Subject: Six-axis robot arm for plate-handling cells

We build robot cells for steel service centres. The robot picks cut plate, holds it to a grinder and stacks it. We need a floor-mounted six-axis industrial arm with its floor plate, hose package and tool changer. We expect to take 1,000 a year.

The arm must carry 245 kg at the tool flange, 3.0 m from the base axis, with the load on for about half of each cycle, two shifts a day. The base should turn at least 150° each way. The three main axes must reach 80°/s and the wrist axes 100°/s. Complete with floor plate, it may weigh 2.3 tonnes at most, because of our customers' trucks.

The cells have four floor anchors on a 1,200 × 1,180 mm rectangle, which need 42 mm holes. Our tools fit ISO 9409-1-160. Our cabinet holds the six drives and gives 400 V three-phase and 24 V. The changer needs two air lines at 6 bar and four signal cores. Grinding dust and wash water are everywhere, so gears, motors and electrics must be IP67. If somebody is trapped, staff must be able to free any single axis with the drives off.

We compare offers from several makers, and about €65,000 per arm without the cabinet is what we can pay. Please let that figure guide you, as we would rather have plain, repairable parts than refined ones.

We understand that your works and suppliers cover presswork, injection moulding, welding, machining and grinding, gear cutting, heat treatment, iron and light-metal foundries, extrusion, sheet metal, electronics assembly, cable making and painting.

The designer's answer:

**What 245 kg at three metres asks of the joints**

I set the shoulder 350 mm ahead of the base axis. The lower arm is 1,145 mm between centres. The wrist lies 1,462.5 mm ahead of the elbow and 200 mm above it, which is 1,476 mm in a straight line. The lower arm leans forward by 85° at most, which puts the wrist centre at 350 + 1,145 × sin 85° + 1,476 = 2,967 mm. The flange sits 220 mm further on, so it passes 3.0 m when the hand points outwards.

With the lower arm leaning 85° and the upper arm level, the payload alone loads the shoulder with 245 × 9.81 × 2.82 = 6,800 N m. With the arm's own weight I estimate 15,100 N m. The elbow sees 245 × 9.81 × 1.68 = 4,040 N m from the payload and about 5,950 N m in all.

**Carrying half the shoulder's moment without a motor**

A bare drive would have to hold 15,100 / 267 = 57 N m at the motor, even before losses. The 6 kW servo that suits the other main axes gives 35. A counterweight 0.7 m behind the shoulder would need about 8,870 / (9.81 × 0.7) = 1,290 kg, and the arm would then pass the 2.3 t limit.

So a spring balancer pulls on a 200 mm crank of the lower arm. It is at dead centre with the arm upright, and leaning either way draws its rod out, by up to 210 mm. Three nested springs of 28, 23 and 18 mm wire add up to 101 N/mm. They pull 24 kN upright and 45 kN at 85°, where the lever is 197 mm: 45,000 × 0.197 = 8,870 N m. The hardest pose is then near the middle of the forward lean, where I estimate up to 7,400 N m left for the drive.

**One motor size for three joints**

Axes 1 to 3 share that servo, so the customer stocks one spare for all three. Bought cycloidal reducers carry the links on their own bearings, and the lower arm therefore hangs from one side of the frame. A forked shoulder would need a second seat bored in line.

| Axis | Motor at stall × ratio | Rated output |
|---|---|---|
| 1 | 35 × 201 = 7,035 N m | 4,900 N m |
| 2 | 35 × 267 = 9,345 N m | 7,000 N m |
| 3 | 35 × 267 = 9,345 N m | 6,300 N m |
| 4 | 14 × 174 = 2,436 N m | 1,690 N m |
| 5 | 14 × 133 = 1,862 N m | 1,690 N m |
| 6 | 7.5 × 121 = 908 N m | 720 N m |

The rating is the lower of what the gearing bears and what the motor gives after losses. At 88°/s, motors 2 and 3 turn at 88 / 6 × 267 = 3,916 rpm, under their 4,200.

**Iron where stiffness counts, aluminium where weight does**

The lower arm is a hollow section, about 314 × 185 mm at its middle with 10 mm walls. Taken as a plain box it bears about 13 MPa at full stretch, so stiffness decides. Aluminium would need 170 / 70 = 2.4 times the wall and would still weigh 0.92 as much, at a higher price. The foot, frame, lower arm, arm housing and arm tube are therefore ductile iron.

In the wrist fork, bearing seats, gear rooms and threads set the thickness. There aluminium does save weight, and each kilogram at the wrist costs 9.81 × 2.6 = 26 N m at the shoulder.

At 1,000 a year, sand casting suits these bodies. Patterns are cheap beside dies, and cores give closed hollow shapes that a weldment would need many plates and seams for. The process asks for draft, generally 2°, and 3 to 4 mm of stock on most machined faces. The rear and board covers, the hood and the cable brackets are laser-cut sheet, so they need no tooling of their own.

**Motors in the wrist, and gears that two axes share**

Motors 5 and 6 could sit behind the elbow and drive through nested shafts, but those would fill the tube that the cables need. I put both motors in the wrist. They weigh 19.5 kg and cost about 460 N m at the shoulder.

Axis 4 turns round a hollow tube, and at axis 5 the tilting hand fills the fork, so both motors sit beside their axes. Two more bought reducers would strain the price, so I use three spur stages on each axis. The first two stages and the last pinion are the same parts in both. Only the last wheel differs, with 68 or 52 teeth. The wheels are 16MnCr5, hobbed and case-hardened. Their flanks are ground afterwards, which we buy in. Each mesh keeps 0.1 mm of backlash so that heat and boring errors can't wedge it: the centres would have to close by 0.107 mm, and I count 0.09.

**Getting cables and hoses past turning joints**

Reducer 1 is hollow, and the harness rises through its middle. The upper clip stands high on the frame, so 0.71 m of cable shares the twist: 170 / 0.71 = 240° a metre, against 267 allowed for the thickest cable. Axis 4 twists the arm's cables by 300 / 1.2 = 250° a metre in its hollow tube. Motor 6's cables cross axis 5 in a rolling loop under a lid. The hoses and signal cores cross it in an outside cord, and a swivel in the changer takes them past axis 6.

**Standing on the cell's anchors, and stopping**

A 28 mm floor plate takes the four anchors. Eight M24 screws hold the foot in a seat milled flat into the rolled surface, so the casting isn't strained. A 36 mm pin ends the base travel. It is meant to bend in a crash, and one set screw frees it. At full speed the payload alone brings 245 × (3.19 × 1.745)² / 2 = 3,800 J, or 36 mm of bending at the pin's 106 kN. It overlaps the foot's lug by only 50 mm, so whether it stops the arm has still to be worked out.

Six sealed buttons each release one brake. They lie in wells, so nobody leans on one by accident, and they are live only with the cabinet's key switch.

**Building and servicing**

The foot, reducer 1 and frame are built first and bolted to the plate. The lower arm and balancer follow. The upper arm and wrist come complete from their benches, and then the harness, boards and covers go on. A press holds the balancer's springs short until its end plate is screwed on. With the balancer off the arm, that plate holds back 24 kN, and with ordinary screws anybody with a key could let the springs go. The hexagons of its twelve M10 screws therefore shear off once tight and leave smooth cones. The plate may be opened only in our press, where the screws are drilled out. Gauge seats on both links of each joint restore zero after a motor change.

**Check against the brief**

- **245 kg at 3.0 m:** reach met with the hand pointing outwards, where the flange gets to 3.19 m. With the hand hanging down it stops at 2.97 m. The load is met within the drives' peak torque (17,000 N m at axis 2, 15,500 at axis 3), but not everywhere within their ratings. Drive 3 has only 350 N m to spare and drive 2 is up to 6% over in its worst pose, so the payload falls as its centre moves away from the flange. The changer and its adapter, about 10 kg, count as part of it.
- **Duty:** to be tested. In the worst pose drive 2 holds up to 7,400 N m, 6% over its rating. That rating is a mean over the work cycle, and with the load on for half of it the mean should stay below. That mean, and the life of reducers, springs and twisting cables over two shifts a day, must be calculated from the customer's cycle.
- **Base travel:** met, ±170° against 150° asked.
- **Speeds:** not yet shown under load. The gearing allows 100, 88 and 88°/s on the main axes and 140, 110 and 180°/s in the wrist. At 80°/s drive 2 needs up to 7,400 × 1.396 = 10,300 W from a 6 kW motor. Above about 2,900 rpm the drives must weaken the motors' field, so the torque left there is to be worked out and tested.
- **Mass under 2.3 t:** met at the budgeted 1,910 kg. The finished pieces may come out about 8% heavier, which still fits, and the first arm will be weighed.
- **Anchors, tool flange, 400 V and 24 V supply, air and signals:** met, with 42 mm holes on 1,200 × 1,180 mm, the 160 mm tool circle, two air hoses and four cores. With the changer fitted, each tool also needs the changer's matching half, which isn't part of the arm.
- **IP67:** to be tested. Gear rooms, motors, plugs and board box are sealed. The foot and open cable ways drain freely, and their live cables are jacketed. The motors, the signal sockets, the changer's electrics and the cord's coupler have no IP rating in the parts list, and must be ordered to IP67.
- **Freeing one axis:** not met until the customer's cabinet is changed. The buttons work as long as the cabinet's 24 V is present. A battery there must bridge power cuts. Every axis but the first can drop when freed, so the cabinet must also short the windings of motors 2 to 6, and the sinking speed has to be tested. Even a slow arm would crush somebody under it, so a yellow sign beside the buttons tells staff to hang it from a crane first.
- **€65,000:** not costed; the parts list has to be priced. Sand-cast iron, laser-cut sheet, three motor sizes and the shared gears serve it.

The arm has some weak spots. Gear play is about 3.6 arc minutes at axis 4 and 4.7 at axis 5. The changer's cores twist 430° a metre at axis 4, close to their 478. The end dampers of axes 2 and 3 can't absorb a full-speed impact, so the controller must brake first. That last one can't stay, as the arm could break through if braking fails: both axes need stops that absorb the impact and lugs that bear it, which may cost some travel.

The new stops aren't yet in the model that follows: their stroke, the strength of their lugs and the travel that they cost have still to be worked out. They, the base pin, the sums for duty, speed and price, the changes to the customer's cabinet and the tests of speed, sealing and sinking hold up its release.

design.py (build123d, millimetres) builds the pieces and their assembly, and ends with product, the parts list, where each made piece names the folder of its shop programs. Its other words: bodies: what moves as one, the first standing still; joins: how the copies of a body hold; joints: a tree, each at 0 in the pose drawn; loops: pins that close a linkage; couples: gears, screws, belts and cables; springs: their two ends; order: each copy with the way it comes from, and how far; show: about six seconds of the product at work; stands: false if it is held, hung or bolted down; mounted: what a wall, door or bench holds; yearly: how many are made in a year; spec: the ratings, loads, sizes and flows of such a product; drives: what moves each axis; tools: tool points with their payload; harnesses: wires and cables with their ends, holds and runs, cut to length; tolerances: datums, sizes and fits that matter, by piece. Part 1 of 5:

FILE: design.py
"""Six-axis industrial arm, 245 kg at 3.0 m, on a floor plate, with its hose package and tool changer."""
import math
from bisect import bisect
from collections import namedtuple
from functools import cache
from itertools import accumulate

from build123d import *


# Links
SHOULDER_X, SHOULDER_Z = 350, 780
LOWER_ARM, ELBOW_RISE, UPPER_ARM, HAND = 1145, 200, 1462.5, 220
POSE = (41, 34, -4, 0, 60, 0)
RANGES = ((-170, 170), (-65, 85), (-180, 70), (-300, 300), (-130, 130), (-360, 360))
SPEEDS = (100, 88, 88, 140, 110, 180)

# Shop sizes
DRAFT, STOCK, LEAD_IN, TOOLING_D = 2, 4, 1, 6.6
PLAY = 0.06  # on the diameter, taken on the shaft
DIAMOND_TIGHT, DIAMOND_PLAY = {8: 0.025, 12: 0.03}, 0.05  # ISO 286 r6 on the shank of a diamond pin, d8 on its lands
PITCH = {4: 0.7, 5: 0.8, 6: 1, 8: 1.25, 10: 1.5, 12: 1.75, 16: 2, 20: 2.5, 24: 3, 27: 2, 110: 2, 140: 2}
PLUG_PITCH = 1.5  # DIN 908 M16x1.5
CLEAR = {4: 4.5, 5: 5.5, 6: 6.6, 8: 9, 10: 11, 12: 13.5, 16: 17.5, 20: 22, 24: 25}

# Floor plate and foot
PLATE_T, PLATE_W, PLATE_L, PLATE_X, PLATE_TURN = 28, 1210, 1260, 135, 45
FOOT_SEAT_Z = 25  # the foot stands in a seat that is milled flat into the rolled plate
BAR_T, BAR_W, BAR_Y, EAR_SPAN, EAR_R, ANCHOR_D = 25, 80, 590, 1200, 72, 42
FOOT_HALF, FOOT_H, FOOT_RING, LUG_T = 360, 200, 306, 32
FOOT_BOLT = (325, 235)
TUNNEL_X, TUNNEL_HALF, TUNNEL_H, BOX_L = -470, 165, 190, 130
GUIDE_Y, STOP_R = 335, 345
PEG_D, PEG_SUNK, PEG_GROOVE = 36, 100, 79  # the stop pin of axis 1 bends at 106 kN in a crash and is then renewed; its socket bears 215 MPa at that load
ARM_DAMPER, LUG_ANGLE = (50, 30, 12), 8  # diameter, height and stud of the buffers; half the angle of a stop lug

# Cycloidal gearboxes: z = 0 is the seat of the case flange, +z the output; screw rings are (circle, count, thread); the output's dowel is (radius, angle)
Gearbox = namedtuple("Gearbox", "body flange thick back front out hub case_ring out_ring bore lobes ratio dowel")
GEARBOX_1 = Gearbox(500, 590, 35, 75, 88, 100, 460, (555, 24, 16), (330, 18, 16), 150, 57, 201, (165, 120))
GEARBOX_2 = Gearbox(345, 400, 35, 80, 58, 70, 300, (372, 24, 12), (210, 18, 16), 56, 39, 267, (126, 0))
GEARBOX_3 = Gearbox(310, 360, 30, 62, 50, 60, 260, (335, 20, 12), (190, 12, 16), 50, 39, 267, (112, 0))
GEARBOX_6 = Gearbox(150, 186, 16, 42, 28, 36, 126, (168, 12, 8), (76, 9, 10), 26, 39, 121, (50, 0))
GEARBOXES = {1: GEARBOX_1, 2: GEARBOX_2, 3: GEARBOX_3, 6: GEARBOX_6}

# Servo motors: z = 0 is the flange, the shaft points to -z
Motor = namedtuple("Motor", "side length pilot circle screw shaft reach plug_z stator bore")
LARGE = Motor(156, 315, 110, 175, 10, 30, 30, 268, 142, 96)  # 35 N m ask 15 kPa of its air gap
MEDIUM = Motor(130, 228, 95, 145, 8, 25, 26, 112, 114, 74)
SMALL = Motor(100, 240, 80, 115, 8, 17, 22, 85, 86, 54)

# Frame
DECK_Z = FOOT_H + GEARBOX_1.out
DRUM_R, DRUM_STEP_Y, CHEEK_Y, MOTOR_2_Y = 238, 62, -30, 90
BOWL_X, BOWL_Z, BOWL_R, BOWL_TOP_Y, BOWL_LEAN = SHOULDER_X - 12, SHOULDER_Z - 20, 213, 112, 16  # the bowl round motor 2 steps down from the drum, and its rim leans back
MOTOR_1_R, MOTOR_1_ANGLE, MOTOR_1_Z = 190, 122, 395
BRACKET_X, BOARD_BOX_X, BOARD_BOX_Y, BOARD_BOX_Z = -305, -180, -445, 710

# Balancer: x runs from the trunnions to the eye
TRUNNION_X, TRUNNION_Z, BALANCER_Y, CRANK = -370, 645, -180, 200
CAN_R, CAN_BORE, CAN_FLANGE_R, CAN_REAR, CAN_FRONT, CAN_NOSE = 166, 154, 186, -205, 365, 395
TRUNNION_Y, BRACKET_W, BRACKET_SCREWS, BRACKET_DOWELS = 184, 38, 82, 56
ROD_D, EYE_R, EYE_W, EYE_SHAFT_D, EYE_SHAFT_PLAY = 60, 58, 50, 50, 0.02

# Lower arm and arm housing
ARM_MID, ARM_WALL, HUB_R, HEAD_R = -240, 10, 215, 175
HUB_Y = CHEEK_Y - GEARBOX_2.out
ELBOW_Y = -150
HEAD_Y = ELBOW_Y - GEARBOX_3.out
PILOT = 5
MOTOR_3_Y, MOTOR_4_X, BARREL_R, BARREL_FRONT = -52, -135, 126, 245
TUBE_REAR, TUBE_END, WRIST_X, FLANGE_R = MOTOR_4_X - 148, 680, 880, 118
FLANGE_RING, FLANGE_DOWEL, FLANGE_NECK, FLANGE_GROOVE = (216, 16, 10), [(94, 0)], 186, 6

# Wrist
GAP, TILT_HALF, TILT_SUNK, MOTOR_5_Y, LEFT_JOINT = 100, 96, 8, -108, 168
MOTOR_6_X, GEARBOX_6_X, DISC_D = 85, 160, 200
# Two pads of the tilt housing meet the buffers face on, half a degree past the travel; 125 J press one in by 6.5 mm, which is 2.5 degrees.
PAD_X, PAD_Z, BUFFER_ANGLE = 147.5, 97, RANGES[4][1] + 0.5
BUFFER_W, BUFFER_L, BUFFER_H, BUFFER_PLATE, BUFFER_SCREWS = 25, 80, 26, (116, 4), 98  # the height includes the plate (length, thickness)
BRIDGE_T, BRIDGE_O_RING = 2, (162, 4)  # the O-ring holds the cable bridge against the extender's spigot, so that the flange faces always close

# Spur trains of axes 4 and 5: stages are (module, pinion, wheel); levels count from the motor's flange
# The last pinion bears 1090 MPa on the flank and 260 at the root at rated torque, 1680 and 615 at the peak.
STAGE_1, STAGE_2, STAGE_4, STAGE_5 = (1.25, 15, 109), (2.5, 14, 69), (4, 14, 68), (4, 14, 52)
TRAIN_FLOOR, TRAIN_JOINT, TRAIN_ROOF, TRAIN_TOP = 30, 80, 111, 140
# The flanks are ground after hardening, all to one thickness. Each mesh has 0.1 mm of backlash and wedges only if its centres close by 0.107:
# boring takes 0.03 of that, run-out 0.02, a wrist at 5 C 0.02, gears 11 K warmer than their case 0.02. The play is 3.6 arc minutes at axis 4 and 4.7 at axis 5.
PRESSURE_ANGLE, BACKLASH = 25, 0.05

# Bearings and seals: bore, outside, width
SHAFT_BEARING, TUBE_FRONT_BEARING, TUBE_REAR_BEARING, TILT_BEARING = (25, 52, 19.25), (150, 210, 38), (140, 190, 32), (110, 150, 25)
TRUNNION_BEARING, EYE_BEARING = (55, 100, 21), (50, 90, 23)
JOURNAL, TRUNNION_D, TILT_JOURNAL, REAR_JOURNAL, FRONT_JOURNAL = 25.015, 55.02, 110.03, 140.04, 150.04  # ISO 286 m6 and n6, tight in the inner rings
SEAT_FIT, SHIM = 0.04, 0.5  # the outer rings of axes 4 and 5 and of the eye are that tight (P7), the others lie in H7; shims are chosen to preload each pair
SUPPORT_WASHER = (25, 35, 2)  # DIN 988 S: the shoulder of the cone over the first pinion, whose root is too small for one
FIRST_KEY, SECOND_KEY, TUBE_KEY = (8, 7, 18), (12, 8, 20), (18, 11, 45)  # DIN 6885 A
PINION_PRESSED, FIRST_SHRUNK, SECOND_SHRUNK, ROLL_SHRUNK = 16.03, 28.05, 40.07, 130.1  # the fits alone hold the peak torque: 110 N m at the motor pinion, 5500 at the roll wheel
TUBE_FRONT_SEAL, TUBE_REAR_SEAL, TILT_SEAL, EYE_SEAL, PAN_SEAL = (180, 215, 15), (105, 130, 12), (100, 120, 8), (60, 90, 13), (110, 130, 12)
GREASE_SEAL, ROD_WIPER = (130, 150, 7.5), (60, 70, 7)
LIP_RAMP = (2.25, 4.2)  # height and length of the 28 degree lead-in of a seal track, polished at its edges
WHEEL_NUT, BEARING_NUT = (110, 145, 19), (140, 165, 22)  # KM22 and KML28


def polar(r, angle, x=0, y=0):
    return (x + r * math.cos(math.radians(angle)), y + r * math.sin(math.radians(angle)))


def ring(d, count, start=0):
    return [polar(d / 2, start + 360 * k / count) for k in range(count)]


def grid(w, h, x=0, y=0):
    return [(x + i * w / 2, y + j * h / 2) for i, j in ((1, -1), (1, 1), (-1, 1), (-1, -1))]


def heading(a, b):
    return math.degrees(math.atan2(b[1] - a[1], b[0] - a[0]))


def centres(stage):
    return stage[0] * (stage[1] + stage[2]) / 2


def train(last, *angles):
    """Axes of the second shaft, the first shaft and the motor, seen from the cover with the output at the origin."""
    spots = [(0, 0)]
    for stage, angle in zip((last, STAGE_2, STAGE_1), angles):
        spots.append(polar(centres(stage), angle, *spots[-1]))
    return spots[1:]


FRONT, REAR, LEFT, RIGHT, UP, DOWN = (1, 0, 0), (-1, 0, 0), (0, 1, 0), (0, -1, 0), (0, 0, 1), (0, 0, -1)


def on(normal, x=0, y=0, z=0):
    """The face through (x, y, z) that looks along normal; its own x is the link's x, or the link's y on a front or rear face."""
    return Plane((x, y, z), LEFT if normal[0] else FRONT, normal)


def shifted(plane, x, y, z=0):
    return Plane(plane.from_local_coords((x, y, z)), plane.x_dir, plane.z_dir)


def flipped(plane):
    return Plane(plane.origin, plane.x_dir, -plane.z_dir)


def outward(plane, radius, angle, z):
    """The face that looks away from the plane's normal at that radius, angle and height."""
    return Plane(plane.from_local_coords((*polar(radius, angle), z)), plane.z_dir, plane.from_local_coords(polar(1, angle)) - plane.origin)


SHAFTS_4, SHAFTS_5 = train(STAGE_4, 0, 40, -20), train(STAGE_5, 180, 180, 180)
TRAIN_4, TRAIN_5 = on(REAR, MOTOR_4_X), on(RIGHT, y=MOTOR_5_Y)
EYE = polar(CRANK, heading((SHOULDER_X, SHOULDER_Z), (TRUNNION_X, TRUNNION_Z)))  # on the lower arm: at dead centre when that stands upright

# Where the links stand
FRAME = Pos(0, 0, FOOT_SEAT_Z)
FOOT = FRAME * Rot(0, 0, -POSE[0])
PLATE = Rot(0, 0, PLATE_TURN - POSE[0])
LOWER = FRAME * Pos(SHOULDER_X, 0, SHOULDER_Z) * Rot(0, POSE[1], 0)
HOUSING = LOWER * Pos(0, 0, LOWER_ARM) * Rot(0, POSE[2], 0) * Pos(0, 0, ELBOW_RISE)
TUBE = HOUSING * Rot(POSE[3], 0, 0)
WRIST = TUBE * Pos(UPPER_ARM, 0, 0)
TILT = WRIST * Rot(0, POSE[4], 0)
TOOL = TILT * Rot(POSE[5], 0, 0) * on(FRONT, HAND).location
EYE_NOW = polar(CRANK, heading((0, 0), EYE) - POSE[1], SHOULDER_X, SHOULDER_Z)
EYE_X = math.dist(EYE_NOW, (TRUNNION_X, TRUNNION_Z))
BALANCER = FRAME * Pos(TRUNNION_X, BALANCER_Y, TRUNNION_Z) * Rot(0, -heading((TRUNNION_X, TRUNNION_Z), EYE_NOW), 0)
ROD = BALANCER * Pos(EYE_X, 0, 0)


# ---------------------------------------------------------------- Shapes

def cross_section(x, y0, y1, z0, z1, n, mid, slope, side):
    """The outline across X at x: y0 to y1 wide at height mid, z0 to z1 high. n: 2 an ellipse, 3 full, 6 nearly square; (above, below) if they differ. Both halves lean in from mid by slope, the draft."""
    y, half, edges = (y0 + y1) / 2, (y1 - y0) / 2, []
    for high, power in zip((z1 - mid, z0 - mid), n if isinstance(n, tuple) else (n, n)):
        if abs(high) < 1e-6:
            edges.append(Edge.make_line((x, y1, mid), (x, y0, mid)))
            continue
        lean = min(slope * abs(high), 0.6 * half)
        turns = [k * math.pi / 400 for k in range(401)]
        rise = [abs(math.sin(t)) ** (2 / power) if 0 < k < 400 else 0 for k, t in enumerate(turns)]
        fine = [Vector(x, y + (half - lean * r) * math.copysign(abs(math.cos(t)) ** (2 / power), math.cos(t)), mid + high * r) for t, r in zip(turns, rise)]
        run = [0, *accumulate((b - a).length for a, b in zip(fine, fine[1:]))]
        spots = [(bisect(run, s := run[-1] * k / 12) - 1, s) for k in range(1, 12)]
        points = [fine[0], *(fine[i] + (fine[i + 1] - fine[i]) * ((s - run[i]) / (run[i + 1] - run[i])) for i, s in spots), fine[-1]]
        ways = [Vector(0, -lean, way * high).normalized() * (run[-1] / 12) for way in (1, -1)]
        edges.append(Edge.make_spline(points, ways, parameters=list(range(13)), scale=False))
    return Wire([edges[side < 0], Edge.make_line((x, y0, mid), (x, y1, mid))] if side else edges)


def rounded(s, depth, how):
    """Rows that close the end s over depth: a "dome", a barrel about "y" or "z" (which narrows at its tip, for draft), or "flat" with an edge of that radius."""
    x, y0, y1, z0, z1, n, mid = s
    y, out = (y0 + y1) / 2, []
    for f in (0.12, 0.2, 0.3, 0.4, 0.5, 0.6, 0.7, 0.8, 0.87, 0.93, 0.97, 0.99, 1):
        fy, fz = {"dome": (f, f), "y": (1, f), "z": (f, 1 - (1 - f) ** 4 * 1.3), "flat": (1, 1)}[how]
        edge = abs(depth) * (1 - f) * (how == "flat")
        out.append((x + depth * (1 - math.sqrt(1 - f * f)), y + (y0 - y) * fy + edge, y + (y1 - y) * fy - edge, mid + (z0 - mid) * fz + edge, mid + (z1 - mid) * fz - edge, n, mid))
    return out


def even(rows):
    """Rows at even steps, on curves that pass through the given ones and never overshoot them: a loft through uneven sections bulges."""
    flat = [(*r[:5], *(r[5] if isinstance(r[5], tuple) else (r[5], r[5])), r[6]) for r in rows]
    steps = [math.hypot(b[0] - a[0], max(abs(v - u) for u, v in zip(a[1:5], b[1:5]))) for a, b in zip(flat, flat[1:])]
    rates = [[(v - u) / h for u, v in zip(a, b)] for a, b, h in zip(flat, flat[1:], steps)]
    slopes = [rates[0], *([2 * p * q / (p + q) if p * q > 0 else 0 for p, q in zip(a, b)] for a, b in zip(rates, rates[1:])), rates[-1]]
    out, count = [], min(max(round(sum(steps) / 15), 20), 40)
    for i in range(count):
        s, k = i * sum(steps) / (count - 1), 0
        while k < len(steps) - 1 and s > steps[k]:
            s, k = s - steps[k], k + 1
        t, h = s / steps[k], steps[k]
        r = [(1 + 2 * t) * (1 - t) ** 2 * a + t * (1 - t) ** 2 * h * p + t * t * (3 - 2 * t) * b + t * t * (t - 1) * h * q for a, b, p, q in zip(flat[k], flat[k + 1], slopes[k], slopes[k + 1])]
        out.append((*r[:5], (r[5], r[6]), r[7]))
    return out


def laid(rows, wall, start, end, past):
    rows = [(*r[:5], r[5] if len(r) > 5 else 2.5, r[6] if len(r) > 6 else (r[3] + r[4]) / 2) for r in rows]
    if wall:
        slope = lambda k, i: (rows[min(k + 1, len(rows) - 1)][i] - rows[max(k - 1, 0)][i]) / (rows[min(k + 1, len(rows) - 1)][0] - rows[max(k - 1, 0)][0])
        rows = [(r[0], *(r[i] + wall * math.hypot(1, slope(k, i)) * (1 if i % 2 else -1) for i in range(1, 5)), *r[5:]) for k, r in enumerate(rows)]
    for way, how in ((1, start), (-1, end)):
        first, rest = (rows[0], rows[1:]) if way > 0 else (rows[-1], rows[-2::-1])
        first = (first[0] + way * (wall if how else -past * bool(wall)), *first[1:])
        rows = ((rounded(first, way * max(how[0] - wall, 1), how[1]) if how else [first]) + rest)[::way]
    return even(rows)


def body(rows, wall=0.0, start=None, end=None, side=0, past=1.0, draft=1.5, at=Plane.XY):
    """A smooth solid along X through rows (x, y0, y1, z0, z1, n, mid); n and mid may be left off; mid = z0 (a flat bottom) is for solid bodies with square or dome ends only.
    start, end: (depth, "dome", "y", "z" or "flat") closes that end inside the first or last x, round or with an edge radius, and the next row lies further in than depth; None cuts it square and leaves it open.
    With wall: the room inside, which runs past an open end. side: 1 or -1 gives only what lies above or below mid; a room then reaches 1 past it, so that a half shell is the one less the other. at: where X, Y and Z lie."""
    rows = [(*r[:6], r[6] - side * bool(wall)) for r in laid(rows, wall, start, end, past)]
    near = [(rows[max(k - 1, 0)], rows[min(k + 1, len(rows) - 1)]) for k in range(len(rows))]
    steep = [min(math.hypot(1, max(abs(b[1] - a[1]), abs(b[2] - a[2])) / (b[0] - a[0])), 4) for a, b in near]
    return Solid.make_loft([at * cross_section(*r, math.tan(math.radians(draft)) * s, side) for r, s in zip(rows, steep)])


def spans(discs):
    """The straight runs of a belt laid anticlockwise round the discs (x, y, r); a negative r is a hollow corner."""
    runs = []
    for (x0, y0, r0), (x1, y1, r1) in zip(discs, [*discs[1:], discs[0]]):
        out = heading((x0, y0), (x1, y1)) - math.degrees(math.acos((r0 - r1) / math.hypot(x1 - x0, y1 - y0)))
        runs.append((polar(r0, out, x0, y0), polar(r1, out, x1, y1)))
    return runs


def grown(discs, by):
    return [(x, y, r + by) for x, y, r in discs]


def oblong(w, h, r, x=0, y=0):
    return [(*p, r) for p in grid(w - 2 * r, h - 2 * r, x, y)]


def outline(discs):
    """The face inside that belt."""
    if len(discs) == 1:
        return Face(Wire.make_circle(discs[0][2], Plane((*discs[0][:2], 0))))
    runs, edges = spans(discs), []
    for (a, b), (c, _) in zip(runs, [*runs[1:], runs[0]]):
        edges += [Edge.make_line(a, b), Edge.make_tangent_arc(b, Vector(b) - Vector(a), c)]
    return Face(Wire(edges))


def around(discs, count, start=0.0):
    """Evenly spaced points on that belt."""
    belt = outline(discs).outer_wire()
    return [(round(p.X, 1), round(p.Y, 1)) for p in (belt.position_at((k + start) / count) for k in range(count))]


def prism(plane, discs, low, high):
    return Solid.extrude(plane.offset(low) * outline(discs), plane.z_dir * (high - low))


def slab(plane, discs, up, down=0, edge=0, draft=DRAFT):
    """A block that is drafted both ways from the plane, with rounded outer edges."""
    with BuildPart() as block:
        for high in filter(None, (up, -down)):
            base = outline(discs)
            extrude(base if base.normal_at().Z * high > 0 else -base, abs(high), taper=draft)
            if edge:
                fillet(block.edges().group_by(Axis.Z)[-1 if high > 0 else 0], edge)
    return block.part.solid().transform_shape(plane.reverse_transform)


def profile(points):
    """A polygon; a third number rounds that corner."""
    face = Face(Wire.make_polygon([p[:2] for p in points]))
    for p in points:
        if len(p) > 2:
            face = face.fillet_2d(p[2], [face.vertices().sort_by_distance((*p[:2], 0))[0]])
    return face


def turned(points, plane=Plane.XY):
    """The profile (radius, height) revolved about the plane's normal."""
    return Solid.revolve(Plane(plane.origin, plane.x_dir, -plane.y_dir) * profile(points), 360, Axis(plane.origin, plane.z_dir))


def sleeve(bore, outside, low, high, plane=Plane.XY):
    return turned([(bore / 2, low), (outside / 2, low), (outside / 2, high), (bore / 2, high)], plane)


# Machined features. Each lies on a face whose normal points at the spindle; "above" is how far over that face the cut begins.
Facing = namedtuple("Facing", "name plane discs above", defaults=[14])
Pocket = namedtuple("Pocket", "name plane discs depth above", defaults=[0, 14])
Bore = namedtuple("Bore", "name plane d depth at lead above", defaults=[[(0, 0)], LEAD_IN, 0])
Spigot = namedtuple("Spigot", "name plane d depth clear above")
Backfaced = namedtuple("Backfaced", "name plane d depth")  # both cheeks of a slot, reached through a bore
Drilled = namedtuple("Drilled", "name plane d depth at")
Reamed = namedtuple("Reamed", "name plane d depth at")
Tapped = namedtuple("Tapped", "name plane d depth at fine", defaults=[None])


def pitch_of(cut):
    return cut.fine or PITCH[cut.d]


def drill_for(cut):
    """Diameter and full depth of the drilled hole."""
    if isinstance(cut, Tapped):
        return round(cut.d - pitch_of(cut), 2), cut.depth + 2 * pitch_of(cut)
    return (cut.d - 0.2, cut.depth + 0.55) if isinstance(cut, Reamed) else (cut.d, cut.depth)


def point_angle(cut):
    return 118 if isinstance(cut, Reamed) else 140


def tip_depth(cut):
    d, depth = drill_for(cut)
    return depth + d / 2 / math.tan(math.radians(point_angle(cut) / 2))


def removed(cut):
    """The solids that a machined feature takes away."""
    if isinstance(cut, (Facing, Pocket)):
        return [prism(cut.plane, cut.discs, -getattr(cut, "depth", 0), cut.above)]
    r = cut.d / 2
    if isinstance(cut, Backfaced):
        return [sleeve(0, cut.d, -cut.depth, 0, cut.plane)]
    if isinstance(cut, Spigot):
        return [turned([(r, -cut.depth), (cut.clear / 2, -cut.depth), (cut.clear / 2, cut.above), (r - LEAD_IN, cut.above), (r - LEAD_IN, 0), (r, -LEAD_IN)], cut.plane)]
    if isinstance(cut, Bore):
        mouth = [(r, -cut.lead), (r + cut.lead, 0)] if cut.lead else [(r, cut.above)]
        points = [(0, -cut.depth), (r, -cut.depth), *mouth, (0, mouth[-1][1])]
    else:
        d, depth = drill_for(cut)
        step = [(d / 2, -cut.depth), (r, -cut.depth)] if d < cut.d else []
        points = [(0, -tip_depth(cut)), (d / 2, -depth), *step, (r, 0), (0, 0)]
    return [turned(points, shifted(cut.plane, *p)) for p in cut.at]


def machine(cuts):
    """Takes the features off the piece that is being built: faces first, then seats, then holes."""
    faces = [[cut] for cut in cuts if isinstance(cut, Facing)]
    for batch in filter(None, faces + [[cut for cut in cuts if isinstance(cut, kinds)] for kinds in (Pocket, (Bore, Spigot), Backfaced, (Drilled, Reamed, Tapped))]):
        add([solid for cut in batch for solid in removed(cut)], mode=Mode.SUBTRACT)


def spots(screw_ring):
    return ring(screw_ring[0], screw_ring[1], 180 / screw_ring[1])


def motor_seat(name, plane, motor, passage, wall, tapped=None):
    return [Bore(f"{name} pilot", plane, motor.pilot, PILOT), Bore(f"{name} passage", plane.offset(-PILOT), passage, wall - PILOT, lead=0),
            Tapped(f"{name} screws", plane, motor.screw, tapped or 2 * motor.screw + 3, ring(motor.circle, 4, 45))]


def oil_ports(plane, at, wall, above=14):
    return [Bore("oil plug seats", plane, 26, 0, at, 0, above), Tapped("oil plugs", plane, 16, wall, at, PLUG_PITCH)]


def post_seats(*planes, d=24):
    return [cut for plane in planes for cut in (Bore("cable post seat", plane, d, 0, lead=0, above=26), Tapped("cable post", plane, 10, 17, [(0, 0)]))]


def clip_seats(*planes):
    return [cut for plane in planes for cut in (Bore("clip seat", plane, 32, 0, lead=0, above=6), Tapped("clip screw", plane, 6, 12, [(0, 0)]))]


def zero_seats(*planes):
    """Each axis stands at zero when a gauge enters the seats on both of its links"""
    return [Reamed("zero seat", plane, 6, 9, [(0, 0)]) for plane in planes]


def case_dowel(g):
    return [(g.case_ring[0] / 2, 0)]


def output_dowel(g):
    return [polar(*g.dowel)]


def stop_lug(radius, angle):
    """The outline of the lug that turns between two dampers; its flanks are radial."""
    return [(*polar(r, angle + way * (LUG_ANGLE - math.degrees(6 / r))), 6) for r, way in grid(36, 2, radius)]


def end_stops(plane, radius, angle, travel, draft=DRAFT):
    """The seats of the two dampers, which that lug meets face on 1 degree past the travel, and the outlines of the lugs that back them."""
    seats, lugs, high = [], [], ARM_DAMPER[1]
    for end, way in zip(travel, (1, -1)):
        face = angle - end + way * (LUG_ANGLE + 1)
        behind = lambda r, by: polar(way * by, face + 90, *polar(r, face))
        normal = plane.from_local_coords((*behind(0, -1), math.tan(math.radians(draft)))) - plane.origin
        seats.append(Plane(plane.from_local_coords(behind(radius, high)), z_dir=normal))
        lugs.append([(*behind(radius - 20, high + 6), 6), (*behind(radius + 20, high + 6), 6), (*polar(radius + 12, face + way * 21), 12), (*polar(radius - 14, face + way * 26), 8)][::way])
    return seats, lugs


def drafted(discs, rise):
    """The outline on the parting of a lug that has these discs so far above it."""
    return grown(discs, rise * math.tan(math.radians(DRAFT)))


def under(points):
    """The same points as the opposite face reads them."""
    return [(p[0], -p[1], *p[2:]) for p in points]


# ---------------------------------------------------------------- Foot

FOOT_BOLTS = [p for w, h in (FOOT_BOLT, FOOT_BOLT[::-1]) for p in grid(2 * w, 2 * h)]
GUIDES = [(0, GUIDE_Y), (0, -GUIDE_Y)]
FOOT_TOP, FOOT_REAR = on(UP, z=FOOT_H), on(REAR, TUNNEL_X, z=TUNNEL_H / 2)
FOOT_POST, FOOT_EARTH, FOOT_SOCKET = on(DOWN, -330, 0, 162), on(DOWN, -400, -90, 162), on(FRONT, 338, z=125)
REAR_COVER_SCREWS = [(TUNNEL_X + 25, y) for y in (-120, 0, 120)]
FOOT_TOOLING, JACKING_HOLES = Drilled("tooling holes", on(UP, z=FOOT_H + STOCK), TOOLING_D, 60, ring(524, 12)), grid(668, 668)
FOOT_CUTS = [
    Facing("underside", on(DOWN), oblong(920, 800, 40, -55)),
    Reamed("guide pin holes", on(DOWN), 20, 29, GUIDES),
    Drilled("bolt holes", on(DOWN), CLEAR[24], LUG_T + 1, FOOT_BOLTS),
    Tapped("lifting holes", on(DOWN), 20, LUG_T + 10, grid(590, 590)),
    Tapped("jacking holes", on(DOWN), 12, LUG_T + 8, JACKING_HOLES),
    Drilled("pin holes", on(DOWN), 12, LUG_T + 6, [polar(450, 49 + turn) for turn in range(0, 360, 90)]),
    *post_seats(FOOT_POST),
    Bore("earth seat", FOOT_EARTH, 24, 0, lead=0, above=8),
    Tapped("earth screw", FOOT_EARTH, 6, 12, [(0, 0)]),
    Pocket("gearbox face", FOOT_TOP, [(0, 0, FOOT_RING + 6)]),
    Bore("gearbox seat", FOOT_TOP, GEARBOX_1.body, 42),
    Tapped("gearbox screws", FOOT_TOP, 16, 28, spots(GEARBOX_1.case_ring)),
    Reamed("gearbox dowel", FOOT_TOP, 8, 11, case_dowel(GEARBOX_1)),
    *zero_seats(on(LEFT, y=FOOT_RING + 2, z=FOOT_H - 20)),
    Bore("bolt seats", on(UP, z=LUG_T), 50, 0, FOOT_BOLTS, 0, 14),
    Pocket("cover land", on(UP, z=TUNNEL_H), oblong(80, 380, 12, TUNNEL_X + 20)),
    Tapped("cover screws", on(UP, z=TUNNEL_H), 6, 12, REAR_COVER_SCREWS),
    Facing("tunnel end", FOOT_REAR, oblong(420, 290, 40)),
    Bore("calibration plug seat", FOOT_SOCKET, 26, 0, lead=0, above=14),
    Tapped("calibration socket", FOOT_SOCKET, 16, 20, [(0, 0)], PLUG_PITCH),
]


@cache
def foot_outside():
    with BuildPart() as foot:
        add(turned([(0, -STOCK), (FOOT_HALF, -STOCK), (FOOT_HALF - 4, 82, 12), (FOOT_RING + 6, 104, 20), (FOOT_RING, FOOT_H + STOCK), (0, FOOT_H + STOCK)]))
        lug = slab(on(UP, z=-STOCK), [(335, 335, 25), (220, 335, 25), (120, 215, 25), (215, 120, 25), (335, 220, 25)], LUG_T + 2 * STOCK, edge=5)
        rib = slab(on(UP, z=70), oblong(70, 26, 8, 318), 110) & turned([(0, 60), (353, 60), (353, 88), (298, 176), (0, 176)])
        tunnel = slab(on(UP, z=-STOCK), oblong(260, 2 * TUNNEL_HALF, 20, TUNNEL_X + 124.5), TUNNEL_H + STOCK + 3, edge=10, draft=1.1)
        buttress = slab(on(UP, z=20), oblong(130, 30, 8, 350), 160) & turned([(0, 10), (402, 10), (402, 34), (298, 176), (0, 176)])
        add([tunnel, *(part.rotate(Axis.Z, angle + turn) for part, turn in ((lug, 0), (buttress, 45)) for angle in range(0, 360, 90))])
        socket_boss, stop = slab(on(UP, z=70), oblong(70, 56, 14, 309), 82, edge=8), slab(on(UP, z=TUNNEL_H - 10), oblong(54, 62, 10, -STOP_R - 2), 75, edge=5)
        add([socket_boss, stop, *(rib.rotate(Axis.Z, way * angle) for angle in (18, 36, *range(54, 140, 12)) for way in (1, -1))])
    return foot.part


@cache
def foot_room():
    seat = GEARBOX_1.body / 2 - STOCK
    with BuildPart() as room:
        add(turned([(0, -STOCK), (334, -STOCK), (331, 62, 15), (290, 86, 20), (286, 140, 12), (seat, 165), (seat, FOOT_H + STOCK), (0, FOOT_H + STOCK)]))
        add([sleeve(0, 48, -10, 100, on(UP, *p)) for p in GUIDES], mode=Mode.SUBTRACT)
        add(slab(on(UP, z=-STOCK), oblong(360, 2 * TUNNEL_HALF - 36, 24, TUNNEL_X + 110), TUNNEL_H - 27, edge=12))
    return room.part


def make_foot():
    with BuildPart() as foot:
        add(foot_outside())
        add(foot_room(), mode=Mode.SUBTRACT)
        machine([*FOOT_CUTS, FOOT_TOOLING])
    return foot.part


# ---------------------------------------------------------------- Frame

SIDE = on(RIGHT)  # outlines on it read (x, z)
UPRIGHT = Plane((0, 0, 0), UP, LEFT)  # rows on it read z, x0, x1, y0, y1
MOTOR_1_AT = polar(MOTOR_1_R, MOTOR_1_ANGLE)
MOTOR_1, MOTOR_2 = on(UP, *MOTOR_1_AT, MOTOR_1_Z), on(LEFT, SHOULDER_X, MOTOR_2_Y, SHOULDER_Z)
CHEEK, DECK = on(RIGHT, SHOULDER_X, CHEEK_Y, SHOULDER_Z), on(DOWN, z=DECK_Z)
BOARD_BOX = on(RIGHT, BOARD_BOX_X, BOARD_BOX_Y, BOARD_BOX_Z)
BOARD_WINDOW = [(30, -75, 20), (81, -22, 20), (81, 75, 20), (-65, 75, 20), (-65, -75, 20)]
BOARD_RIM = grown(BOARD_WINDOW, 23)
# The cover also shields the trunnion bracket behind the box, and its tail carries the hoses forward
BOARD_COVER = [(-150, -90, 30), (30, -77, 43), (162, -82, -60), (222, 14, 14), (222, 94, 14), (81, 75, 45), (-188, 106, 14), (-192, 10, 30)]
BOARD_COVER_SCREWS = [(43, -104), (111, -30), (103, 97), (-87, -97), (-87, 97), (-96, 0), (0, 106), (0, -106)]  # the last two also hold the button guard, and the two before them the sign
COVER_CLIP = (212, 92)
POST_ANGLES = [post + 11 * (k - 2.5) for post in (60, 180, 300) for k in range(6)]  # the screws pass through the three posts of the carrier
DECK_SCREWS = [polar(GEARBOX_1.out_ring[0] / 2, MOTOR_1_ANGLE + angle) for angle in POST_ANGLES]
DECK_DOWEL = [polar(GEARBOX_1.dowel[0], MOTOR_1_ANGLE + GEARBOX_1.dowel[1])]
STOP_2, STOP_2_Y, STOP_3, STOP_3_Y = (234, 75), -62, (211, 45), -190  # radius and angle of the stop lugs, and where their dampers lie
DAMPERS_2, LUGS_2 = end_stops(on(RIGHT, SHOULDER_X, STOP_2_Y, SHOULDER_Z), *STOP_2, RANGES[1])
DAMPERS_3, LUGS_3 = end_stops(on(RIGHT, 0, STOP_3_Y, LOWER_ARM), *STOP_3, RANGES[2], -DRAFT)
STOP_SEAT, STOP_BOSS = on(DOWN, STOP_R, 0, DECK_Z + 10), 46
STOP_SCREW = outward(STOP_SEAT, STOP_BOSS, 0, -PEG_GROOVE)
BRACKET_YS = [BALANCER_Y + way * (TRUNNION_Y + BRACKET_W / 2) for way in (1, -1)]
BRACKET_FACE = on(REAR, BRACKET_X, 0, TRUNNION_Z)
BRACKET_THREADS, BRACKET_PINS = ([(y, way * z) for y in BRACKET_YS for way in (1, -1)] for z in (BRACKET_SCREWS, BRACKET_DOWELS))
SLEEVE_D, SLEEVE_RING, SLEEVE_SEAT, DECK_PORT = 115, (128, 4, 5), on(UP, z=342), (45, -112)
DECK_CLIP_Z = 790  # high over the foot, so that the cables have 0.71 m along axis 1 to twist in
DROP_CLIP = on(RIGHT, 112, CHEEK_Y, 610)  # it keeps the harness between the balancer and the lower arm on its way down again
BOX_CLIP = on(UP, -222, -424, BOARD_BOX_Z + 123)
FRAME_POSTS = [on(REAR, 96, 26, DECK_CLIP_Z), on(UP, -272, 25, 756), on(UP, 44, -250, 418)]
BOARD_FLOOR, BOX_ENTRY, GROMMET_D = BOARD_BOX.offset(-72), on(FRONT, -56, -408, BOARD_BOX_Z + 22), 46
MEASURING_AT, RELEASE_AT, BATTERY_AT = (-34, 26), (-34, -65), (54, 78)
MEASURING_SIZE, RELEASE_SIZE, BOARD_MARGIN = (80, 124), (80, 46), 6
BOARD_POSTS = [p for (w, h), at in ((MEASURING_SIZE, MEASURING_AT), (RELEASE_SIZE, RELEASE_AT)) for p in grid(w - 2 * BOARD_MARGIN, h - 2 * BOARD_MARGIN, *at)]
BUTTON_PITCH, BUTTON_D, BUTTON_L, BUTTON_WELL = 36, 16, 24, 24  # one brake release button for each axis, each in a well of the guard
BUTTONS = [(-56 + BUTTON_PITCH * (n % 2), 62 - BUTTON_PITCH * (n // 2)) for n in range(6)]
BATTERY_SCREWS = [(BATTERY_AT[0] + x, BATTERY_AT[1]) for x in (-28, 28)]
PORTS_2, PORTS_3, PORTS_4, PORTS_5 = [(0, -118), (70, 122)], [(112, 0), (-112, 0)], [(122, 62), (122, -62)], [(-345, 0)]
FRAME_CUTS = [
    Facing("underside", DECK.offset(PILOT), [(0, 0, 290)], 20),
    Bore("gearbox 1 pilot", DECK.offset(PILOT), GEARBOX_1.hub, PILOT),
    Bore("centre gear room", DECK, 292, 28, lead=0),
    Tapped("gearbox 1 screws", DECK, 16, 30, under(DECK_SCREWS)),
    Reamed("gearbox 1 dowel", DECK, 8, 11, under(DECK_DOWEL)),
    Bore("stop pin seat", STOP_SEAT, 50, 0, lead=0, above=20),
    Bore("stop socket", STOP_SEAT, PEG_D, PEG_SUNK),
    Tapped("stop screw", STOP_SCREW, 8, 32, [(0, 0)]),
    Pocket("motor 1 face", MOTOR_1, oblong(172, 172, 14)),
    *motor_seat("motor 1", MOTOR_1, LARGE, 102, MOTOR_1_Z - DECK_Z - 4),
    Bore("sleeve seat", SLEEVE_SEAT, 146, 0, lead=0, above=6),
    Bore("sleeve bore", SLEEVE_SEAT, SLEEVE_D, 16),
    Tapped("sleeve screws", SLEEVE_SEAT, 5, 9, spots(SLEEVE_RING)),
    *oil_ports(SLEEVE_SEAT, [DECK_PORT], 19),
    Pocket("cheek face", CHEEK, [(0, 0, GEARBOX_2.flange / 2 + 4)]),
    Bore("gearbox 2 seat", CHEEK, GEARBOX_2.body, GEARBOX_2.back + 2),
    Tapped("gearbox 2 screws", CHEEK, 12, 24, spots(GEARBOX_2.case_ring)),
    Reamed("gearbox 2 dowel", CHEEK, 8, 11, case_dowel(GEARBOX_2)),
    *[Tapped("damper", seat.offset(1), ARM_DAMPER[2], 21, [(0, 0)]) for seat in DAMPERS_2],
    *zero_seats(on(LEFT, y=250, z=DECK_Z + 3), outward(CHEEK, DRUM_R + 2, STOP_2[1], -14)),
    Facing("board cover face", BOARD_BOX, oblong(340, 300, 40)),
    Tapped("board cover screws", BOARD_BOX, 6, 12, BOARD_COVER_SCREWS),
    Tapped("board posts", BOARD_FLOOR, 4, 7.5, BOARD_POSTS + BATTERY_SCREWS),
    Bore("grommet seat", BOX_ENTRY, 58, 0, lead=0, above=8),
    Bore("cable entry", BOX_ENTRY, GROMMET_D, 34),
    *post_seats(*FRAME_POSTS),
    *clip_seats(DROP_CLIP, BOX_CLIP),
    Pocket("motor 2 face", MOTOR_2, oblong(172, 172, 14)),
    *motor_seat("motor 2", MOTOR_2, LARGE, 68, 40, tapped=19),  # the threads stay blind in the wall of the oil room
    *oil_ports(MOTOR_2, PORTS_2, 43),
    *[Facing("bracket face", on(REAR, BRACKET_X, y, TRUNNION_Z), oblong(170, 440, 40)) for y in BRACKET_YS],
    Tapped("bracket screws", BRACKET_FACE, 16, 26, BRACKET_THREADS),
    Reamed("bracket dowels", BRACKET_FACE, 8, 11, BRACKET_PINS),
]
WEB_WINDOW = on(FRONT, 100, 195, 455)
FRONT_WALL_EDGE = [(145, 404, 20), (300, 382, 4), (300, 530, 4), (145, 428, 20)]  # the pedestal's front wall runs down into the dish, and its free edge curves into the rim
RIGHT_ARM = [(330, -160, 90, -205, -130, 3), (400, -235, 80, -315, -215, 3.5), (460, -280, 0, -384, -305, 4), (530, -296, -90, -418, -358, 5), (600, -292, -110, -430, -370, 5), (630, -284, -116, -430, -372, 5)]


@cache
def frame_outside():
    with BuildPart() as frame:
        add(slab(SIDE, [(112, 352, 27), (250, 352, 27), (BOWL_X, BOWL_Z, BOWL_R)], 0, 330))
        split(bisect_by=Plane((0, BOWL_TOP_Y, BOWL_Z + BOWL_R), FRONT, (0, *polar(1, BOWL_LEAN))), keep=Keep.BOTTOM)
        fillet(frame.faces().sort_by(Axis.Y)[-1].edges(), 6)
        drum = slab(SIDE, [(112, 352, 30), (250, 352, 30), (SHOULDER_X, SHOULDER_Z, DRUM_R + 2)], STOCK - CHEEK_Y, DRUM_STEP_Y)
        add(drum.fillet(20, drum.faces().sort_by(Axis.Y)[-1].edges()))
        add(slab(on(LEFT, BOWL_X, 300, BOWL_Z), [(0, 0, BOWL_R - 17)], 0, 300 - MOTOR_2_Y - STOCK, 14, 4), mode=Mode.SUBTRACT)
        add(slab(SIDE.offset(-320), [(137, 392, 30), (200, 392, 30), (378, 524, 18), (SHOULDER_X, SHOULDER_Z, -236), (150, 610, 20)], 318, 0, 6, 1.2), mode=Mode.SUBTRACT)
        add(turned([(0, 310), (240, 310), (280, 380), (420, 465, 300), (560, 560, 200), (680, 720), (680, 1100), (0, 1100)]), mode=Mode.INTERSECT)
        add(prism(on(FRONT), FRONT_WALL_EDGE, 200, 450), mode=Mode.SUBTRACT)
        add(prism(WEB_WINDOW, [(0, -22, 18), (0, 22, 18)], -30, 25), mode=Mode.SUBTRACT)
        add(turned([(0, DECK_Z - PILOT - STOCK), (248, DECK_Z - PILOT - STOCK), (250, 312, 20), (288, 366, 20), (288, 392, 6), (270, 392, 6), (270, 374, 20), (240, 344, 20), (0, 344)]))
        add(slab(SIDE, [(STOP_R, 332, 24), (STOP_R + 5, 400, 24), (300, 420, 24), (240, 332, 24)], 36, 36, 8))
        add(slab(SIDE, oblong(2 * STOP_BOSS, PEG_SUNK + 24, 20, STOP_R, STOP_SEAT.origin.Z + PEG_SUNK / 2 + 12 - STOCK), STOP_BOSS, STOP_BOSS, 14))
        add(slab(SIDE, [(-222, 345, 24), (-118, 345, 24), (-150, 530, 24), (-250, 735, 24), (-286, 735, 24), (-286, 470, 24)], 4, 54))
        add(slab(on(UP, *MOTOR_1_AT, 335), [(*p, 30) for p in grid(110, 110)], MOTOR_1_Z + STOCK - 335, edge=3))
        add([slab(SIDE, oblong(34, 42, 8, 108, DECK_CLIP_Z), 0, 42, 2), *(slab(CHEEK.offset(CHEEK_Y), drafted(lug, -STOP_2_Y), 28 - STOP_2_Y, 20, 3) for lug in LUGS_2)])
        add(slab(MOTOR_2, [(*polar(r, 42), 9) for r in (146, 194)], 78, edge=3))
        add(body(RIGHT_ARM, at=UPRIGHT))
        add(slab(BOARD_BOX.offset(-70), grown(BOARD_RIM, 5), 70 + STOCK, 14, 4))
        add(slab(BOARD_BOX.offset(-70), oblong(44, 2 * BRACKET_SCREWS + 52, 12, BRACKET_X + 18 - BOARD_BOX_X, TRUNNION_Z - BOARD_BOX_Z), 36, 16, 5))
        add([slab(FRAME_POSTS[2].offset(-40), [(0, 0, 17)], 43, edge=2), slab(BOX_CLIP.offset(-12), [(0, 0, 13)], 15, edge=2)])
    return frame.part


@cache
def frame_rooms():
    """The gear room of axis 1, the seat of gearbox 2, the board box and the stop pin's socket."""
    well = turned([(0, 262), (142, 262), (141, DECK_Z + 24, 4), (50, DECK_Z + 24, 4), (49, 380), (0, 380)]) + sleeve(0, 94, DECK_Z + 8, MOTOR_1_Z + 10, on(UP, *MOTOR_1_AT))
    gearbox = slab(CHEEK.offset(20), [(0, 0, GEARBOX_2.body / 2 - 3)], 0, 112, 5, 1) + turned([(0, -76), (218, -76, 14), (218, -38, 14), (0, -38)], CHEEK)
    return well, gearbox, slab(BOARD_BOX.offset(20), BOARD_WINDOW, 0, 92, 5, 1), sleeve(0, PEG_D - 2 * STOCK, STOCK - PEG_SUNK, 20, STOP_SEAT)


def make_frame():
    with BuildPart() as frame:
        add(frame_outside())
        add(frame_rooms(), mode=Mode.SUBTRACT)
        machine(FRAME_CUTS)
    return frame.part


# ---------------------------------------------------------------- Lower arm

ARM = [(-HUB_R, -HUB_R, HUB_R, -312, -140), (10, -HUB_R, HUB_R + 2, -318, -140), (150, -170, 240, -330, -138), (320, -92, 250, -342, -140), (550, -78, 236, -350, -165),
       (780, -92, 214, -354, -194), (960, -130, 196, -354, -212), (LOWER_ARM - 10, -HEAD_R + 1, HEAD_R, -350, -220), (LOWER_ARM + HEAD_R, -HEAD_R, HEAD_R, -348, -220)]
ARM_ROWS = [(*row, 5, ARM_MID - 15) for row in ARM]
ARM_ENDS = dict(start=(HUB_R, "z"), end=(HEAD_R, "z"), at=UPRIGHT)
ARM_PARTING = on(RIGHT, y=ARM_MID - 15)
HUB, HEAD = on(LEFT, y=HUB_Y), on(LEFT, 0, HEAD_Y, LOWER_ARM)
HUB_FLOOR, HEAD_FLOOR = on(RIGHT, y=HUB_Y - 32), on(RIGHT, 0, HEAD_Y - 28, LOWER_ARM)
EAR_HALF, SLOT_HALF = 62, 32
EAR = on(RIGHT, EYE[0], BALANCER_Y - EAR_HALF, EYE[1])
LUG_2 = polar(*STOP_2)
FRONT_WINDOW, ARM_BOSSES = (210, 820), [(170, 480), (170, 820)]
ARM_WINDOWS, HUB_OPENING = [(60, 540), (60, 800)], [(*EYE, 54), (0, 0, 164)]
EYE_SLOT = [(*EYE, EYE_R + 6), (*polar(170, 107, *EYE), 42), (*polar(120, 190, *EYE), 70), (*polar(170, 293, *EYE), 42)]
EYE_RING, ARM_POSTS = (72, 4, 8), [shifted(HUB_FLOOR, *polar(126, 80)), shifted(HEAD_FLOOR, 0, -106)]
ARM_TOOLING = [Drilled("tooling holes", face, TOOLING_D, 38, ring(circle, 4, 45)) for face, circle in ((HUB, 104), (HEAD, 80))]
ARM_CUTS = [
    Pocket("hub face", HUB.offset(PILOT), [(0, 0, 190)]),
    Bore("gearbox 2 pilot", HUB.offset(PILOT), GEARBOX_2.hub, PILOT),
    Drilled("hub screws", HUB, CLEAR[16], 38, spots(GEARBOX_2.out_ring)),
    Reamed("hub dowel", HUB, 8, 11, output_dowel(GEARBOX_2)),
    Pocket("head face", HEAD.offset(PILOT), [(0, 0, HEAD_R)], 0, 20),
    Bore("gearbox 3 pilot", HEAD.offset(PILOT), GEARBOX_3.hub, PILOT),
    Drilled("head screws", HEAD, CLEAR[16], 34, spots(GEARBOX_3.out_ring)),
    Reamed("head dowel", HEAD, 8, 11, output_dowel(GEARBOX_3)),
    *[Tapped("damper", seat.offset(1), ARM_DAMPER[2], 21, [(0, 0)]) for seat in DAMPERS_3],
    *zero_seats(outward(SIDE, STOP_2[0] + 23, STOP_2[1], -STOP_2_Y), outward(flipped(HEAD), HEAD_R + 1, STOP_3[1], 37)),
    Bore("hub screw seats", HUB_FLOOR, 28, 0, spots(GEARBOX_2.out_ring), 0, 10),
    Bore("head screw seats", HEAD_FLOOR, 28, 0, spots(GEARBOX_3.out_ring), 0, 10),
    Bore("eye shaft seat", EAR, 92, 0, lead=0, above=14),
    Bore("eye shaft bore", EAR, EYE_SHAFT_D, EAR_HALF),
    Backfaced("eye cheeks", EAR.offset(SLOT_HALF - EAR_HALF), 73, 2 * SLOT_HALF),
    Tapped("eye shaft screws", EAR, 8, 17, spots(EYE_RING)),
    Bore("inner eye shaft bore", flipped(EAR.offset(-2 * EAR_HALF)), EYE_SHAFT_D, EAR_HALF, lead=0, above=30),
    *post_seats(*ARM_POSTS),
]


@cache
def lower_arm_outside():
    y = ARM_PARTING.origin.Y
    with BuildPart() as arm:
        add(body(ARM_ROWS, **ARM_ENDS))
        add(turned([(0, y), (HUB_R - 8, y), (HUB_R - 14, -135, 40), (172, HUB_Y + PILOT + STOCK), (0, HUB_Y + PILOT + STOCK)], on(LEFT)))
        add(turned([(0, y), (HEAD_R - 6, y), (HEAD_R - 9, HEAD_Y + PILOT + STOCK, 8), (0, HEAD_Y + PILOT + STOCK)], on(LEFT, z=LOWER_ARM)))
        add(slab(ARM_PARTING, [(*EYE, 72), (-10, 0, 186)], 52, BALANCER_Y + EAR_HALF + STOCK - y, 12))
        add(slab(ARM_PARTING, [(*LUG_2, 56), (LUG_2[0] * 0.6, LUG_2[1] * 0.6, 60)], 0, HUB_Y - 12 - y, 8))
        add(slab(ARM_PARTING, drafted(stop_lug(*STOP_2), STOP_2_Y - y), 0, STOP_2_Y + 25 - y, 3))
        add([slab(shifted(ARM_PARTING, 0, LOWER_ARM), drafted(lug, STOP_3_Y - y), 14, STOP_3_Y + 25 - y, 3) for lug in LUGS_3])
        add([turned([(0, 84), (17, 84), (13, 98), (0, 98)], shifted(ARM_PARTING, *p)) for p in ARM_BOSSES])
    return arm.part

@cache
def lower_arm_room():
    with BuildPart() as room:
        add(body([(40, *ARM_ROWS[1][1:]), *ARM_ROWS[2:-2], (LOWER_ARM - 40, *ARM_ROWS[-2][1:])], ARM_WALL, at=UPRIGHT))
        add([sleeve(0, 400, -60, 8, HUB_FLOOR), sleeve(0, 470, -60, 8, HEAD_FLOOR), prism(ARM_PARTING, [(*EYE, 110)], -160, 100)], mode=Mode.SUBTRACT)
        add(turned([(0, -70), (70, -70), (70, -20, 4), (36, -20), (36, STOCK), (140, STOCK, 5), (142, 120), (0, 120)], HUB_FLOOR) - slab(HUB_FLOOR, [(*EYE, 78), (*EYE_SLOT[-1][:2], 56)], 130, 10))
        add(slab(on(RIGHT, y=EAR.origin.Y - 140), HUB_OPENING, 0, 140 - STOCK, 8, 3))
        add(turned([(0, -65), (55, -65), (55, -16, 4), (26, -16), (26, STOCK), (128, STOCK, 8), (138, 125), (138, 165), (0, 165)], HEAD_FLOOR))
        add([prism(ARM_PARTING, [(x, z - 14, 26), (x, z + 14, 26)], -135, 0) for x, z in ARM_WINDOWS])
        add(prism(on(FRONT, FRONT_WINDOW[0], ARM_PARTING.origin.Y - 20, FRONT_WINDOW[1]), [(0, -14, 20), (0, 14, 20)], -35, 20))
    return room.part


@cache
def eye_slot():
    """The room in which the balancer's eye and rod swing."""
    bosses = [sleeve(0, 68, SLOT_HALF - 2.5, EAR_HALF, on(side, EYE[0], BALANCER_Y, EYE[1])) for side in (LEFT, RIGHT)]
    return slab(on(RIGHT, y=BALANCER_Y), EYE_SLOT, SLOT_HALF + 3, SLOT_HALF + 3, 5) - bosses


def make_lower_arm():
    with BuildPart() as arm:
        add(lower_arm_outside())
        add(lower_arm_room(), mode=Mode.SUBTRACT)
        add(eye_slot(), mode=Mode.SUBTRACT)
        machine(ARM_CUTS + ARM_TOOLING)
    return arm.part


# ---------------------------------------------------------------- Arm housing and the gear cases

ELBOW, MOTOR_3 = on(RIGHT, 0, ELBOW_Y, -ELBOW_RISE), on(LEFT, 0, MOTOR_3_Y, -ELBOW_RISE)
MOTOR_4, MOTOR_5 = flipped(shifted(TRAIN_4, *SHAFTS_4[2])), flipped(shifted(TRAIN_5, *SHAFTS_5[2]))
CASE_4 = [(0, 0, 172), (*SHAFTS_4[0], 121), (*SHAFTS_4[2], 100), (*SHAFTS_4[1], 100)]
CASE_5 = [(0, 0, 136), (*SHAFTS_5[0], 121), (-376, 0, 66), (*SHAFTS_5[0], 121)]
CROWN_4 = [(0, 0, 102), (*SHAFTS_4[0], 82), (258, 56, 44), (240, 68, 46)]  # the flat tops of the domed covers
CROWN_5 = [(0, 0, 96), (*SHAFTS_5[0], 83), (-378, 0, 26), (*SHAFTS_5[0], 83)]
DOME = [(0, 0), (0.3, 0.03), (0.55, 0.12), (0.75, 0.3), (0.9, 0.6), (1, 1)]  # shares of the height, and of the way from rim to crown
CASE_RIM, CASE_EDGE = 24, 11
CASE_4_SCREWS, CASE_5_SCREWS = around(grown(CASE_4, -CASE_EDGE), 16), around(grown(CASE_5, -CASE_EDGE), 22)
CASE_4_DOWELS, CASE_5_DOWELS = around(grown(CASE_4, -CASE_EDGE), 2, 1 / 16), around(grown(CASE_5, -CASE_EDGE), 2, 1 / 22)
NOSE, TOP_PAD = on(FRONT, BARREL_FRONT), on(UP, 35, 0, 138)
REAR_SUNK = BEARING_NUT[2] + 4  # the rear tube bearing lies under the gear room's floor, with its nut
MOTOR_3_RECESS = [(-78, -26, 68), (0, -50, 108), (90, -24, 68), (92, 66, 40), (-84, 52, 40)]


def case_cuts(plane, case, shafts, screws, dowels):
    joint, floor = plane.offset(TRAIN_JOINT), plane.offset(TRAIN_FLOOR)
    return [Facing("cover joint", joint, grown(case, 30), 30), Tapped("cover screws", joint, 8, 16, screws), Reamed("cover dowels", joint, 8, 11, dowels),
            Pocket("gear room floor", floor, grown(case, -CASE_RIM - 2), 0, 8),
            Bore("shaft bearing seats", floor, SHAFT_BEARING[1], SHAFT_BEARING[2], shafts[:2]), Bore("shaft reliefs", floor.offset(-SHAFT_BEARING[2]), 44, 2, shafts[:2], 0)]


HOUSING_POST, EQUIPMENT_HOLES = on(LEFT, 212, 130, 0), grid(160, 100)
SAG_ANGLE = -50  # the hoses leave the elbow drum here, and hang in a wide arc to the tube's mouth
DRUM_POST = shifted(on(LEFT, 0, 25, -ELBOW_RISE), *polar(172, -SAG_ANGLE))
HOUSING_CUTS = [
    *case_cuts(TRAIN_4, CASE_4, SHAFTS_4, CASE_4_SCREWS, CASE_4_DOWELS),
    Bore("rear bearing seat", TRAIN_4.offset(TRAIN_FLOOR), TUBE_REAR_BEARING[1] - SEAT_FIT, REAR_SUNK + TUBE_REAR_BEARING[2]),
    Facing("nose", NOSE, [(0, 0, 170)]),
    Bore("seal seat", NOSE, TUBE_FRONT_SEAL[1], 16),
    Bore("front bearing seat", NOSE.offset(-16), TUBE_FRONT_BEARING[1] - SEAT_FIT, TUBE_FRONT_BEARING[2] + 2),
    Pocket("motor 4 face", MOTOR_4, oblong(142, 142, 14), 0, 24),
    *motor_seat("motor 4", MOTOR_4, MEDIUM, 40, TRAIN_FLOOR + 1),
    Pocket("elbow face", ELBOW, [(0, 0, GEARBOX_3.flange / 2 + 3.5)]),
    Pocket("room for the dampers", ELBOW.offset(11), [(-140, 150, 62)], 0, 20),
    Bore("gearbox 3 seat", ELBOW, GEARBOX_3.body, GEARBOX_3.back + 2),
    Tapped("gearbox 3 screws", ELBOW, 12, 24, spots(GEARBOX_3.case_ring)),
    Reamed("gearbox 3 dowel", ELBOW, 8, 11, case_dowel(GEARBOX_3)),
    Pocket("motor 3 face", MOTOR_3, oblong(162, 162, 14), 0, 8),
    *motor_seat("motor 3", MOTOR_3, LARGE, 68, 36),
    *oil_ports(MOTOR_3, PORTS_3, 39),
    Pocket("equipment pad", TOP_PAD, oblong(236, 190, 14)),
    Tapped("equipment holes", TOP_PAD, 12, 19, EQUIPMENT_HOLES),
    *post_seats(HOUSING_POST, DRUM_POST, d=26),
]
HOUSING_ZEROS = zero_seats(outward(ELBOW, STOP_3[0] + 23, STOP_3[1], ELBOW_Y - STOP_3_Y), on(RIGHT, BARREL_FRONT - 17, -133))


@cache
def arm_housing_outside():
    with BuildPart() as housing:
        add(turned([(0, MOTOR_4_X - 20), (149, MOTOR_4_X - 20), (147, MOTOR_4_X + 20, 20), (BARREL_R, MOTOR_4_X + 46, 30), (BARREL_R, 160, 30), (132, 180, 20), (132, BARREL_FRONT + 3, 8), (0, BARREL_FRONT + 9)], on(FRONT)))
        add([turned([(0, ELBOW_Y - STOCK), (182, ELBOW_Y - STOCK), (186, 0), (185, 28, 8), (0, 28)], on(LEFT, z=-ELBOW_RISE)),
             prism(TRAIN_4, CASE_4, -30, TRAIN_JOINT + STOCK) & slab(SIDE, oblong(150, 500, 20, MOTOR_4_X - 60.5), 200, 420, draft=1.5),
             slab(SIDE, oblong(210, 70, 16, TOP_PAD.origin.X, 107), 75, 75, 8),
             slab(on(RIGHT, z=-ELBOW_RISE), drafted(stop_lug(*STOP_3), -STOP_3_Y), 22 - STOP_3_Y, 20, 3),
             slab(on(RIGHT, z=-ELBOW_RISE), [(*polar(186, STOP_3[1]), 29)], -ELBOW_Y - 2, 14)])
        side_rib, gusset = slab(SIDE, oblong(320, 26, 12, 38), 144, edge=5), slab(SIDE, oblong(90, 30, 12, MOTOR_4_X + 40, 40), 0, 235)
        add([side_rib, gusset.split(Plane((MOTOR_4_X + 9, 230, 0), z_dir=(2.6, 1, 0)), Keep.BOTTOM)])
        add(slab(MOTOR_3.offset(160), under(MOTOR_3_RECESS)[::-1], 0, 160 - STOCK, 8, 1.5), mode=Mode.SUBTRACT)
        add(slab(DRUM_POST.offset(-80), [(0, 0, 15)], 82, edge=2))
    return housing.part


@cache
def arm_housing_rooms():
    """The barrel with the gear case, and the seat of gearbox 3."""
    barrel = turned([(0, MOTOR_4_X - 45), (88, MOTOR_4_X - 45), (88, MOTOR_4_X + 40), (111, MOTOR_4_X + 64, 10), (111, 150, 10), (97, 172), (97, 310), (0, 310)], on(FRONT))
    barrel -= [sleeve(0, GEARBOX_3.body + 32, -72, 10, ELBOW), prism(SIDE, oblong(290, 80, 10, 0, -123), -130, 130)]
    return barrel + prism(TRAIN_4, grown(CASE_4, -CASE_RIM), TRAIN_FLOOR + 3, 150), slab(ELBOW.offset(50), [(0, 0, GEARBOX_3.body / 2 - 3)], 0, GEARBOX_3.back + 49, 4, 1)


def make_arm_housing():
    with BuildPart() as housing:
        add(arm_housing_outside())
        add(arm_housing_rooms(), mode=Mode.SUBTRACT)
        machine(HOUSING_CUTS + HOUSING_ZEROS)
    return housing.part


COVER_SEAT, COVER_TOP = 16, TRAIN_TOP - TRAIN_JOINT


def dome(rim, crown, high):
    """A body that curves from its rim, under the joint, up to its flat crown."""
    between = lambda share: [[a + share * (b - a) for a, b in zip(*discs)] for discs in zip(rim, crown)]
    return Solid.make_loft([Pos(0, 0, rise * (high + STOCK) - STOCK) * outline(between(share)).outer_wire() for rise, share in DOME])


def cover_casting(case, crown, shafts):
    """Outside and room of a gear cover, with its joint on z = 0."""
    mouth = grown(case, -CASE_RIM)
    room = dome(mouth, grown(crown, -4), COVER_TOP - 9) + slab(on(UP, z=-STOCK), mouth, 0, 36, draft=4)
    bosses = [slab(on(DOWN, *p, COVER_TOP), [(0, 0, 38)], TRAIN_TOP - TRAIN_ROOF + 3, edge=3, draft=4) for p in shafts[:2]]
    return dome(case, crown, COVER_TOP), room - bosses


def cover_cuts(case, shafts, screws, dowels, ports):
    roof = on(DOWN, z=TRAIN_ROOF - TRAIN_JOINT)
    return [Facing("joint", on(DOWN), grown(under(case)[::-1], 30)), Reamed("dowels", on(DOWN), 8, 11, under(dowels)),
            Bore("boss faces", roof, 76, 0, under(shafts[:2]), 0, 17),
            Bore("shaft bearing seats", roof, SHAFT_BEARING[1], SHAFT_BEARING[2] + SHIM, under(shafts[:2])), Bore("shaft reliefs", roof.offset(-SHAFT_BEARING[2] - SHIM), 44, 2, under(shafts[:2]), 0),
            Bore("screw seats", on(UP, z=COVER_SEAT), 2 * CASE_EDGE, 0, screws, 0, 40), Drilled("screw holes", on(DOWN), CLEAR[8], COVER_SEAT + 1, under(screws)),
            *oil_ports(on(UP, z=COVER_TOP - 1), ports, 14)]
